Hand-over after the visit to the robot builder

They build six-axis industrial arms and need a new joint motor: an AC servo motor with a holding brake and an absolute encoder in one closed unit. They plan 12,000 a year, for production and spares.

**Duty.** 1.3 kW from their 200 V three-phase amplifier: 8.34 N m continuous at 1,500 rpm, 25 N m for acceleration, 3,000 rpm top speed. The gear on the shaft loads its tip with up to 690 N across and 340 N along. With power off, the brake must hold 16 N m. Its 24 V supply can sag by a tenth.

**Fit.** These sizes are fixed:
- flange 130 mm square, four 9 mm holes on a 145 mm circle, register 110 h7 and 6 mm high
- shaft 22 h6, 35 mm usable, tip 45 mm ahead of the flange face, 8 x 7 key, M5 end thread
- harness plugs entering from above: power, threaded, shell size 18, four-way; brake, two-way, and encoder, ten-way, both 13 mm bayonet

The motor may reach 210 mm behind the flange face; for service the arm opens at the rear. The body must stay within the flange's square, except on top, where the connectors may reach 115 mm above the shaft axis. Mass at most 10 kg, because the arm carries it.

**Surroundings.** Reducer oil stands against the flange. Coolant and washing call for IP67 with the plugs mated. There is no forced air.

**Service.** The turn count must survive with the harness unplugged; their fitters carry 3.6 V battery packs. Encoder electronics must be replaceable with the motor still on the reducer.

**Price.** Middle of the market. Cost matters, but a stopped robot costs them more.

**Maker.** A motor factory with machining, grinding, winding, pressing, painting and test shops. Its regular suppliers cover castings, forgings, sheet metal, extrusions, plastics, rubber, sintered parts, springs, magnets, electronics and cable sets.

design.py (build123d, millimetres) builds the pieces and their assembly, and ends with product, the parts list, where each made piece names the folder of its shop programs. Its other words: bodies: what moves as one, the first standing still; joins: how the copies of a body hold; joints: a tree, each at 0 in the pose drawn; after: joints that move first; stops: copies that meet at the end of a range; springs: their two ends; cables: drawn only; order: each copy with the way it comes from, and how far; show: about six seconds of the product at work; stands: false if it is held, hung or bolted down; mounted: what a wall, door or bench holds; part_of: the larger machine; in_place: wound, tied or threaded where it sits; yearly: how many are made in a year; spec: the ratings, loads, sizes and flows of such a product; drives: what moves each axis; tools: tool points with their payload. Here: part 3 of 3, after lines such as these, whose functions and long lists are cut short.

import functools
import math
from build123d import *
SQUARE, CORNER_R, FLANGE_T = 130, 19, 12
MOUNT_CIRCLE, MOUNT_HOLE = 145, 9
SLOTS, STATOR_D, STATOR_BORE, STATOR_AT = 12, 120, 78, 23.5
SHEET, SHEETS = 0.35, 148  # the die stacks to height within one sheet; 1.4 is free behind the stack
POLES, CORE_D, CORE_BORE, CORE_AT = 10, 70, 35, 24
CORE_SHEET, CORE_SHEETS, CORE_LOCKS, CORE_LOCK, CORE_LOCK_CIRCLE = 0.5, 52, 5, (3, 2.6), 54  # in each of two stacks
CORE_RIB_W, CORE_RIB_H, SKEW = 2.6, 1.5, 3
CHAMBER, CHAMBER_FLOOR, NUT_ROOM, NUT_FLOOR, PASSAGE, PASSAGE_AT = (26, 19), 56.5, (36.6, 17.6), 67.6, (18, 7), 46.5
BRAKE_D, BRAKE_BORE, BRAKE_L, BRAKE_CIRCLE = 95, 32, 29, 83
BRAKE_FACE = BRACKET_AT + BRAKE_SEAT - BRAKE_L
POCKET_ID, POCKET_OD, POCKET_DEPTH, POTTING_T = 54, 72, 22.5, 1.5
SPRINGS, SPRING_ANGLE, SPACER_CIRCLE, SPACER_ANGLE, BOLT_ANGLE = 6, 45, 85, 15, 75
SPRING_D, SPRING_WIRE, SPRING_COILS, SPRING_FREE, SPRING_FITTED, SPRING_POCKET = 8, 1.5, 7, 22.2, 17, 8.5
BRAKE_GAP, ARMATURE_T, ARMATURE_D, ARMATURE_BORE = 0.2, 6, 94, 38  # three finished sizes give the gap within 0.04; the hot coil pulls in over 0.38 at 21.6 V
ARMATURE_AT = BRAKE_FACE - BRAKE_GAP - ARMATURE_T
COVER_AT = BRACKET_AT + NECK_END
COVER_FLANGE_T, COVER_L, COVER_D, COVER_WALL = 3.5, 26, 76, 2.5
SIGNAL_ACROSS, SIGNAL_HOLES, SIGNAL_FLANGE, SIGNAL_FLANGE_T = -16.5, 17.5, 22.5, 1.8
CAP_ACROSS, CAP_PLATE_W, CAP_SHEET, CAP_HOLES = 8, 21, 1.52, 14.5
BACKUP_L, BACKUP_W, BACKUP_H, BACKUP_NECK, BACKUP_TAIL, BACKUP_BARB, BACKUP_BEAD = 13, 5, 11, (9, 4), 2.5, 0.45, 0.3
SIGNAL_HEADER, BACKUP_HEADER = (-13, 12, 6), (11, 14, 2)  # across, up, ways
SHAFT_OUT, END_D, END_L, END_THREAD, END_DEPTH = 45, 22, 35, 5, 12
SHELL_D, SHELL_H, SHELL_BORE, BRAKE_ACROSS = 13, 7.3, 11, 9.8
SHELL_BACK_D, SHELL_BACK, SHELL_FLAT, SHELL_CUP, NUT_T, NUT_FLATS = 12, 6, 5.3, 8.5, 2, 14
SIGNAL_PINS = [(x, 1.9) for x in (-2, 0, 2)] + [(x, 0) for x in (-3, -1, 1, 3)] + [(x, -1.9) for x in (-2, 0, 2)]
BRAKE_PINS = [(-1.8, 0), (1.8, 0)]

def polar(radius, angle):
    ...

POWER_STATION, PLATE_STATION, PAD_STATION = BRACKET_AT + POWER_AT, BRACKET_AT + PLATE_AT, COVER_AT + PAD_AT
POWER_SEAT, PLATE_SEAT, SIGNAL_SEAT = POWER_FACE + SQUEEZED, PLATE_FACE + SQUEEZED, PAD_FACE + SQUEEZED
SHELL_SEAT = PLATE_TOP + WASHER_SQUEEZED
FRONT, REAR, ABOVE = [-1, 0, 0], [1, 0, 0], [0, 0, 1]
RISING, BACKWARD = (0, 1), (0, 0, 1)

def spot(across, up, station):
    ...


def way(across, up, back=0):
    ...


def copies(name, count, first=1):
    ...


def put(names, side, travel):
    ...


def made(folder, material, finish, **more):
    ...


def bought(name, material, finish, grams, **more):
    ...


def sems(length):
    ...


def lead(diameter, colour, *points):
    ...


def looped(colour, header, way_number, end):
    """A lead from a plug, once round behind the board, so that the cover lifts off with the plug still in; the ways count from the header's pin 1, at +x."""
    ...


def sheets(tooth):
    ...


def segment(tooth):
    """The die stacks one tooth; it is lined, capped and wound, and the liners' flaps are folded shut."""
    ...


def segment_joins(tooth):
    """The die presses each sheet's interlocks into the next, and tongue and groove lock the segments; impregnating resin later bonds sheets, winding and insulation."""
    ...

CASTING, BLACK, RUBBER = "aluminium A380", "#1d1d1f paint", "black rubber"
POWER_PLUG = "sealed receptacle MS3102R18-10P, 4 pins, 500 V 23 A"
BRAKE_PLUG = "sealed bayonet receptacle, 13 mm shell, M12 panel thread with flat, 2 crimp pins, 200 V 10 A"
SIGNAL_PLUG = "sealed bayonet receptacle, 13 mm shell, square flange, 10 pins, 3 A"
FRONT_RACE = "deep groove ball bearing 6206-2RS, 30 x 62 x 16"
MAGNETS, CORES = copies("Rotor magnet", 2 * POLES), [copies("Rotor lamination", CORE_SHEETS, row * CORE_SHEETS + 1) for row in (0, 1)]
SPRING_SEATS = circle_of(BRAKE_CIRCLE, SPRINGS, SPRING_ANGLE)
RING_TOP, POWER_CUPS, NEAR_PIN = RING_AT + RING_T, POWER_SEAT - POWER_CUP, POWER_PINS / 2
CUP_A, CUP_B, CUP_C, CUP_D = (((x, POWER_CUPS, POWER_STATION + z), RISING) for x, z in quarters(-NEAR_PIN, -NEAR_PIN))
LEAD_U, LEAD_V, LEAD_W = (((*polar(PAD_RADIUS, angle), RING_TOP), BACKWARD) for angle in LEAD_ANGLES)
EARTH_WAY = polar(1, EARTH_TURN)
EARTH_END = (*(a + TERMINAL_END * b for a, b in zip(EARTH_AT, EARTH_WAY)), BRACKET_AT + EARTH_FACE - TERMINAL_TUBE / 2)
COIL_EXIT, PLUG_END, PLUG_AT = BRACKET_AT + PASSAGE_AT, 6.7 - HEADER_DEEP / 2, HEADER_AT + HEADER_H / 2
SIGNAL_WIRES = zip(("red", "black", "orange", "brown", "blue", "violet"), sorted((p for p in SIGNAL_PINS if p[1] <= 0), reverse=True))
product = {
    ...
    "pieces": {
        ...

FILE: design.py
        "Fixed plate": made("fixed_plate", "mild steel S235", "steel"),
        "Brake spacer": made("brake_spacer", "stainless steel 303", "steel"),
        "Brake spring": made("brake_spring", "spring steel", "blackened steel"),
        "Brake disc": made("brake_disc", "steel C45", "steel"),
        "Brake lining": made("brake_lining", "bakelite", "#6b5136 plastic"),  # a holding-brake compound bound with phenolic resin, static friction 0.35 at least
        "Brake hub": made("brake_hub", "sintered steel", "steel"),
        "Bearing retainer": made("bearing_retainer", "steel C45", "zinc steel"),
        "Encoder carrier": made("encoder_carrier", "PBT-GF30 V0", "black plastic"),
        "Encoder hub": made("encoder_hub", "aluminium 6061-T6", "aluminium"),
        "Encoder board": made("encoder_board", "FR4", "green plastic"),
        "Stator coil": bought("enamelled copper winding wire 1.3 mm, class F, 31 turns", "copper", "copper", 58),
        "Rotor magnet": bought("neodymium arc magnet N42SH, R38 x R35 x 25.8, 31 degrees", "neodymium", "nickel", 11.5),
        "Magnet band": bought("epoxy glass banding tape 0.08 mm, four layers", "glass fibre", "#c9b27a plastic", 8),
        "Brake coil": bought("brake coil 24 V 23 W, 920 turns of enamelled copper wire 0.4 mm, taped", "copper", "copper", 208),
        "Brake potting": bought("epoxy potting resin", "epoxy", "black plastic", 4),
        "Code disc": bought("reflective glass code disc for iC-PZ205, 44 x 16 x 1", "glass", "clear", 3.3),
        "Turn magnet": bought("ring magnet 12 x 8 x 3, magnetised across, neodymium", "neodymium", "nickel", 1.41),
        "Carrier sleeve": bought("compression limiter for M3, 3.2 x 4.5 x 14", "steel", "zinc steel", 0.86),
        "Signal header": bought("JST GH header SM06B-GHS-TB, 6 ways", "PA9T", "#efe9d8 plastic", 0.25),
        "Signal plug": bought("JST GH plug GHR-06V-S, 6 ways", "PBT", "white plastic", 0.12),
        "Backup header": bought("JST GH header SM02B-GHS-TB, 2 ways", "PA9T", "#efe9d8 plastic", 0.12),
        "Backup plug": bought("JST GH plug GHR-02V-S, 2 ways", "PBT", "white plastic", 0.06),
        "Power receptacle": bought(POWER_PLUG, "aluminium", "#26272a paint", 30),
        "Power pin": bought(POWER_PLUG, "brass", "silver", 1.2),
        "Power gasket": bought("flange gasket for shell size 18, nitrile 1 mm", "rubber NBR", RUBBER, 0.8),
        "Brake receptacle": bought(BRAKE_PLUG, "zinc", "#26272a paint", 7, threads=[{"male": True, "d": SHELL_BACK_D, "pitch": 0.75, "from": [0, 0, 0], "to": [0, 0, -SHELL_BACK]}]),
        "Brake pin": bought(BRAKE_PLUG, "brass", "gold", 0.1),
        "Sealing washer": bought("flat sealing washer 12 x 15, nitrile 1 mm", "rubber NBR", RUBBER, 0.08),
        "Receptacle nut": bought("panel nut M12 x 0.75, 14 across flats", "brass", "nickel", 0.9, threads=[{"male": False, "d": SHELL_BACK_D, "pitch": 0.75, "from": [0, 0, 0], "to": [0, 0, NUT_T]}]),
        "Encoder receptacle": bought(SIGNAL_PLUG, "zinc", "#26272a paint", 12),
        "Encoder pin": bought(SIGNAL_PLUG, "brass", "gold", 0.1),
        "Encoder gasket": bought("flange gasket for 13 mm shells, nitrile 1 mm", "rubber NBR", RUBBER, 0.4),
        "Backup socket": bought("polarised snap-in panel socket, 2 pins, 3.6 V", "PA66", "white plastic", 0.8),
        "Socket sealant": bought("epoxy potting resin", "epoxy", "black plastic", 0.05),
        "Earth terminal": bought("bare ring terminal 2.5 mm2, M4", "copper", "tin", 1.2),
        "Rating label": bought("self-adhesive polyester label 33 x 20, blank", "PET", "white plastic", 0.1),
        "Pole label": bought("self-adhesive polyester label 24 x 7, pole angle printed under clear film", "PET", "white plastic", 0.02),
        "Front bearing outer ring": bought(FRONT_RACE, "bearing steel", "steel", 135),
        "Front bearing inner ring": bought(FRONT_RACE, "bearing steel", "steel", 65),
        "Rear bearing outer ring": {"bought": "BEARING 6204"},
        "Rear bearing inner ring": {"bought": "BEARING 6204"},
        "Oil seal": bought("radial shaft seal 28 x 42 x 7, two lips, FKM", "rubber FKM", "#6e3a2c rubber", 8),
        "Wave washer": bought("wave spring washer for bearing 6206, 61.6 x 52.3 x 0.7, 4.3 high when free, 120 N at 2.8", "spring steel", "blackened steel", 4.6),
        "Bearing circlip": bought("shaft circlip DIN 471 20 x 1.2, groove 19 x 1.3", "spring steel", "blackened steel", 1.3, flexible=True),
        "Hub circlip": bought("shaft circlip DIN 471 25 x 1.2, groove 23.9 x 1.3", "spring steel", "blackened steel", 1.8, flexible=True),
        "Output key": bought("square-ended parallel key DIN6885 B 8 x 7 x 25, steel C45", "steel C45", "steel", 11),
        "Hub key": bought("parallel key DIN6885 A 8 x 7 x 20, steel C45", "steel C45", "steel", 8),
        "Front O-ring": {"bought": "ORING 116x1.5"},
        "Rear O-ring": {"bought": "ORING 117x1.5"},
        "Cover O-ring": {"bought": "ORING 69x1.5"},
        "Flange screw": {"bought": "ISO4762 M5x25", "finish": "blackened steel"},
        "Bracket screw": {"bought": "ISO4762 M5x25", "finish": "blackened steel"},
        "Lock washer": bought("spring lock washer M5, DIN 127 B, 5.1 x 9.2 x 1.2", "spring steel", "blackened steel", 0.36),
        "Earth washer": bought("spring lock washer M4, DIN 127 B, 4.1 x 7.6 x 0.9", "spring steel", "zinc steel", 0.18),
        # Every screw without a spring washer, and the receptacle's nut, is set with thread locker
        "Cover screw": {"bought": "ISO4762 M4x10", "finish": "blackened steel"},
        "Retainer screw": {"bought": "ISO4762 M3x8"},
        "Spacer screw": {"bought": "ISO10642 M4x25"},
        "Brake screw": {"bought": "ISO4762 M4x35"},
        "Earth screw": {"bought": "ISO4762 M4x8"},
        "Hub screw": {"bought": "ISO4762 M4x10"},
        "Board screw": {"bought": "ISO7045 M3x25"},
        "Encoder receptacle screw": {"bought": "ISO7045 M2.5x8", "finish": "zinc steel"},
        "Receptacle screw": sems(10),
        "Plate screw": sems(10),
        "Cap plate screw": sems(8),
    },
    "bodies": {
        "housing": ["Front flange-1"],
        # The friction disc floats along its spline and runs clear of both plates when the brake is open; it counts with the rotor
        "rotor": ["Shaft-1", "Output key-1", *CORES[0], *CORES[1], *MAGNETS, "Magnet band-1", "Front bearing inner ring-1", "Rear bearing inner ring-1", "Bearing circlip-1",
                  "Hub key-1", "Brake hub-1", "Hub circlip-1", "Brake disc-1", "Brake lining-1", "Encoder hub-1", "Code disc-1", "Turn magnet-1", "Hub screw-1"],
        "armature": ["Armature-1"],
    },
    "joins": [
        *[join for tooth in range(SLOTS) for join in segment_joins(tooth)],
        [sheets(0)[SHEETS // 2], "Frame-1", "press"],
        *[[*core[:2], "press"] for core in CORES],
        *[[core[CORE_SHEETS // 2], "Shaft-1", "press"] for core in CORES],
        *[[MAGNETS[row * POLES], sheet, "glue"] for row, core in enumerate(CORES) for sheet in core],
        *[[magnet, CORES[k // POLES][CORE_SHEETS // 2], "glue"] for k, magnet in enumerate(MAGNETS) if k % POLES],
        *[["Magnet band-1", magnet, "glue"] for magnet in MAGNETS],
        ["Front bearing inner ring-1", "Shaft-1", "press"], ["Rear bearing inner ring-1", "Shaft-1", "press"], ["Output key-1", "Shaft-1", "press"],
        ["Hub circlip-1", "Shaft-1", "snap"], ["Bearing circlip-1", "Shaft-1", "snap"], ["Oil seal-1", "Front flange-1", "press"],
        ["Brake lining-1", "Brake disc-1", "overmould"],
        ["Brake coil-1", "Brake potting-1", "glue"], ["Brake potting-1", "Brake body-1", "glue"],  # the resin also fills round the coil and beds its leads at the foot of their slot
        ["Code disc-1", "Encoder hub-1", "glue"], ["Turn magnet-1", "Encoder hub-1", "glue"],
        *[[sleeve, "Encoder carrier-1", "press"] for sleeve in copies("Carrier sleeve", 3)],
        ["Signal header-1", "Encoder board-1", "solder"], ["Backup header-1", "Encoder board-1", "solder"],
        ["Signal plug-1", "Signal header-1", "snap"], ["Backup plug-1", "Backup header-1", "snap"],
        ["Backup socket-1", "Cap plate-1", "snap"], ["Socket sealant-1", "Cap plate-1", "glue"], ["Socket sealant-1", "Backup socket-1", "glue"], ["Cap-1", "Backup socket-1", "press"],
        ["Rating label-1", "Frame-1", "glue"], ["Pole label-1", "Rear bracket-1", "glue"],
    ],
    "joints": [
        {"name": "shaft", "type": "hinge", "on": "housing", "moves": "rotor", "at": spot(0, 0, 0), "axis": FRONT, "after": {"brake": BRAKE_GAP}},
        {"name": "brake", "type": "slide", "on": "housing", "moves": "armature", "at": spot(0, 0, ARMATURE_AT), "axis": REAR, "range": [0, BRAKE_GAP]},
    ],
    "stops": [{"joint": "brake", "at": 0, "between": ["Armature-1", "Brake lining-1"]}, {"joint": "brake", "at": BRAKE_GAP, "between": ["Armature-1", "Brake body-1"]}],
    "springs": [{"copy": f"Brake spring-{k + 1}", "from": ["housing", spot(*p, BRAKE_FACE - BRAKE_GAP + SPRING_FITTED)], "to": ["armature", spot(*p, BRAKE_FACE - BRAKE_GAP)]}
                for k, p in enumerate(SPRING_SEATS)],
    "drives": [{"joint": "shaft", "by": ["Stator coil-1", "Rotor magnet-1"], "rated": 8.34, "peak": 25, "speed": 18000, "brake": True}],
    "tools": [{"on": "Shaft-1", "at": spot(0, 0, -SHAFT_OUT), "payload_kg": 70}],
    # Breaker, amplifier, contactor, brake switch, surge suppressor and stop button stand in the robot's cabinet; the cables end at the receptacles.
    # Power: 200 V three-phase from the amplifier, 9 A rated, 28 A peak. Pins A (U, red), B (V, white), C (W, blue) > 2 mm2 leads > wiring board > twelve coils in star; pin D (green) > earth terminal.
    # Brake: 24 V 1 A from the cabinet's brake switch, which the stop button opens. Two pins > 0.5 mm2 leads > coil.
    # Encoder: 5 V 0.1 A and a 3.6 V battery from the amplifier. Six pins (5 V red, 0 V black, battery + orange and - brown, data + blue and - violet) > ways 1 to 6 of the signal plug > encoder board > angle reader and turn counters.
    # Backup: 3.6 V 0.1 mA from a battery on the socket under the cap > backup plug (way 1 + red, way 2 - black) > encoder board, where each battery has its diode, and both a fuse.
    # Power, earth and brake leads are 60 longer than drawn, to be joined to their receptacles beside the box; the slack is laced in the terminal box
    "cables": [
        lead(2.6, "red", LEAD_U, ((-16, 48.2, RING_TOP + 9), (0.83, 0.56)), CUP_A),
        lead(2.6, "white", LEAD_V, ((1.5, 57, RING_TOP + 9), (0.2, 1)), CUP_B),
        lead(2.6, "blue", LEAD_W, ((16, 48.2, RING_TOP + 9), (-0.83, 0.56)), CUP_C),
        lead(2.6, "green", (EARTH_END, EARTH_WAY), CUP_D),
        *[lead(1.4, "yellow", ((side * 0.8, POCKET_OD / 2 - 0.2, COIL_EXIT), RISING), ((side * 0.8, BRAKE_D / 2, COIL_EXIT), RISING), ((4.5 + side * 1.2, CHAMBER_FLOOR + 0.5, COIL_EXIT + 1.2), (0.55, 0.8, 0.3)),
               ((BRAKE_ACROSS + pin[0], SHELL_SEAT - SHELL_CUP, PLATE_STATION), RISING)) for side, pin in zip((-1, 1), BRAKE_PINS)],
        *[looped(colour, SIGNAL_HEADER, k, (SIGNAL_ACROSS + x, SIGNAL_SEAT - SHELL_CUP, PAD_STATION - y)) for k, (colour, (x, y)) in enumerate(SIGNAL_WIRES)],
        *[looped(colour, BACKUP_HEADER, k, (CAP_ACROSS + side * 0.9, SIGNAL_SEAT - BACKUP_TAIL, PAD_STATION - side * 0.9)) for k, (colour, side) in enumerate((("red", 1), ("black", -1)))],
    ],
    "order": [
        {"put": ["Rear bracket-1"]},
        {"group": "friction disc", "steps": [{"put": ["Brake disc-1"]}, put("Brake lining-1", FRONT, 10)]},  # the lining is moulded over the disc
        {"group": "brake", "steps": [
            {"put": ["Brake body-1"]}, put("Brake coil-1", FRONT, 25), {"put": ["Brake potting-1"], "in_place": "poured"},
            put(copies("Brake spring", SPRINGS), FRONT, 25), put("Armature-1", FRONT, 15), put(copies("Brake spacer", 3), FRONT, 20),
            put("@friction disc", FRONT, 15), put("Fixed plate-1", FRONT, 15), put(copies("Spacer screw", 3), FRONT, 30)]},
        put("@brake", FRONT, 65), put(copies("Brake screw", 3), FRONT, 70),
        put("Earth terminal-1", FRONT, 35), put("Earth washer-1", FRONT, 35), put("Earth screw-1", FRONT, 40), put("Rear O-ring-1", FRONT, 10),
        *[{"group": name, "steps": [{"put": core[:1]}, *[put(sheet, side, 5) for sheet in core[1:]]]} for name, core, side in zip(("front stack", "rear stack"), CORES, (FRONT, REAR))],
        {"group": "rotor", "steps": [
            {"put": ["Shaft-1"]}, put("@rear stack", FRONT, 125), put("@front stack", FRONT, 100),
            *[put(magnet, way(*polar(1, k // POLES * SKEW + 360 / POLES * k)), 15) for k, magnet in enumerate(MAGNETS)],
            {"put": ["Magnet band-1"], "in_place": "wound"}, put(["Front bearing inner ring-1", "Front bearing outer ring-1"], FRONT, 75),
            put("Hub key-1", ABOVE, 15), put("Brake hub-1", REAR, 85), put("Hub circlip-1", REAR, 60)]},
        # From here until the flange is on, a fixture holds the shaft between its centres and slides bracket and frame along it, true to 0.1 against the magnets' pull.
        put("@rotor", FRONT, 95),  # with the brake's coil live, so that the disc finds the spline
        put(["Rear bearing inner ring-1", "Rear bearing outer ring-1"], REAR, 30), put("Bearing circlip-1", REAR, 15),
        put("Bearing retainer-1", REAR, 15), put(copies("Retainer screw", 3), REAR, 20),
        *[segment(tooth) for tooth in range(SLOTS)],
        {"group": "wound ring", "steps": [{"put": ["@segment 1"]}, *[put(f"@segment {k + 1}", REAR, 85) for k in range(1, SLOTS)], put("Wiring board-1", REAR, 15)]},
        # The ring is closed on a mandrel in its bore, and stays on it while it is soldered and varnished and the frame is shrunk on.
        {"group": "stator", "steps": [{"put": ["@wound ring"]}, put("Frame-1", FRONT, 80)]},
        put("@stator", FRONT, 140), put(copies("Lock washer", 4, 5), REAR, 60), put(copies("Bracket screw", 4), REAR, 80),
        {"group": "flange", "steps": [{"put": ["Front flange-1"]}, put("Front O-ring-1", REAR, 10), put("Wave washer-1", REAR, 25)]},
        put("@flange", FRONT, 75), put(copies("Lock washer", 4), FRONT, 15), put(copies("Flange screw", 4), FRONT, 35), put("Oil seal-1", FRONT, 50),
        {"group": "carrier", "steps": [{"put": ["Encoder carrier-1"]}, put(copies("Carrier sleeve", 3), REAR, 20)]},
        put("@carrier", REAR, 15),
        # The hub turns on a master taper while the disc's tracks are centred to 0.005; then the glue is cured.
        {"group": "code wheel", "steps": [{"put": ["Encoder hub-1"]}, put("Code disc-1", REAR, 10), put("Turn magnet-1", REAR, 10)]},
        put("@code wheel", REAR, 20), put("Hub screw-1", REAR, 25),
        {"group": "board", "steps": [{"put": ["Encoder board-1"]}, put(["Signal header-1", "Backup header-1"], REAR, 10)]},
        put("@board", REAR, 15), put(copies("Board screw", 3), REAR, 30), put("Cover O-ring-1", REAR, 25),  # the reader then learns the disc's eccentricity and the poles' zero
        {"group": "backup", "steps": [{"put": ["Cap plate-1"]}, put("Backup socket-1", ABOVE, 10), {"put": ["Socket sealant-1"], "in_place": "poured"}]},
        # Receptacle and socket come wired to their plugs, which pass through the pad's openings; nothing is soldered over the disc.
        {"group": "cover", "steps": [
            {"put": ["Encoder cover-1"]},
            put("Encoder gasket-1", ABOVE, 10), put(["Encoder receptacle-1", *copies("Encoder pin", len(SIGNAL_PINS))], ABOVE, 20), put(copies("Encoder receptacle screw", 4), ABOVE, 20),
            put("Cap gasket-1", ABOVE, 15), put("@backup", ABOVE, 15), put(copies("Cap plate screw", 2), ABOVE, 25), put("Cap-1", ABOVE, 20)]},
        put(["Signal plug-1", "Backup plug-1"], ABOVE, 10), put("@cover", REAR, 30), put(copies("Cover screw", 4), REAR, 35),
        {"group": "brake connector", "steps": [{"put": ["Connector plate-1"]}, put("Sealing washer-1", ABOVE, 10), put(["Brake receptacle-1", *copies("Brake pin", 2)], ABOVE, 15), put("Receptacle nut-1", [0, 0, -1], 10)]},
        put("Plate gasket-1", ABOVE, 15), put("@brake connector", ABOVE, 20), put(copies("Plate screw", 4), ABOVE, 20),
        put("Power gasket-1", ABOVE, 10), put(["Power receptacle-1", *copies("Power pin", 4)], ABOVE, 20), put(copies("Receptacle screw", 4), ABOVE, 35),
        put("Output key-1", ABOVE, 15), put("Rating label-1", ABOVE, 10),
        put("Pole label-1", REAR, 45),  # printed with the angle that the reader has learnt
    ],
    "show": [
        {"move": {"brake": BRAKE_GAP}, "seconds": 0.4},
        {"move": {"shaft": 1080}, "seconds": 2.4},
        {"move": {"shaft": 900}, "seconds": 1},
        {"move": {"shaft": 0}, "seconds": 2},
        {"move": {"brake": 0}, "seconds": 0.4},
    ],
    "stands": False,
    "mounted": ["Front flange-1"],
    "part_of": "robot arm",
    "spec": {
        "grams": 9000,
        "volts": 200, "watts": 1300, "ip": 67, "size": [SHAFT_OUT + COVER_AT + COVER_L, SQUARE, None],
        "mates": [["Front flange-1", f"PCD {MOUNT_CIRCLE}"]],
        "loads": [{"on": "Shaft-1", "newtons": 690, "way": [0, 0, -1], "at": spot(0, 0, -SHAFT_OUT)}, {"on": "Shaft-1", "newtons": 340, "way": REAR, "at": spot(0, 0, -SHAFT_OUT)},
                  {"joint": "shaft", "newton_metres": 25}],
    },
}
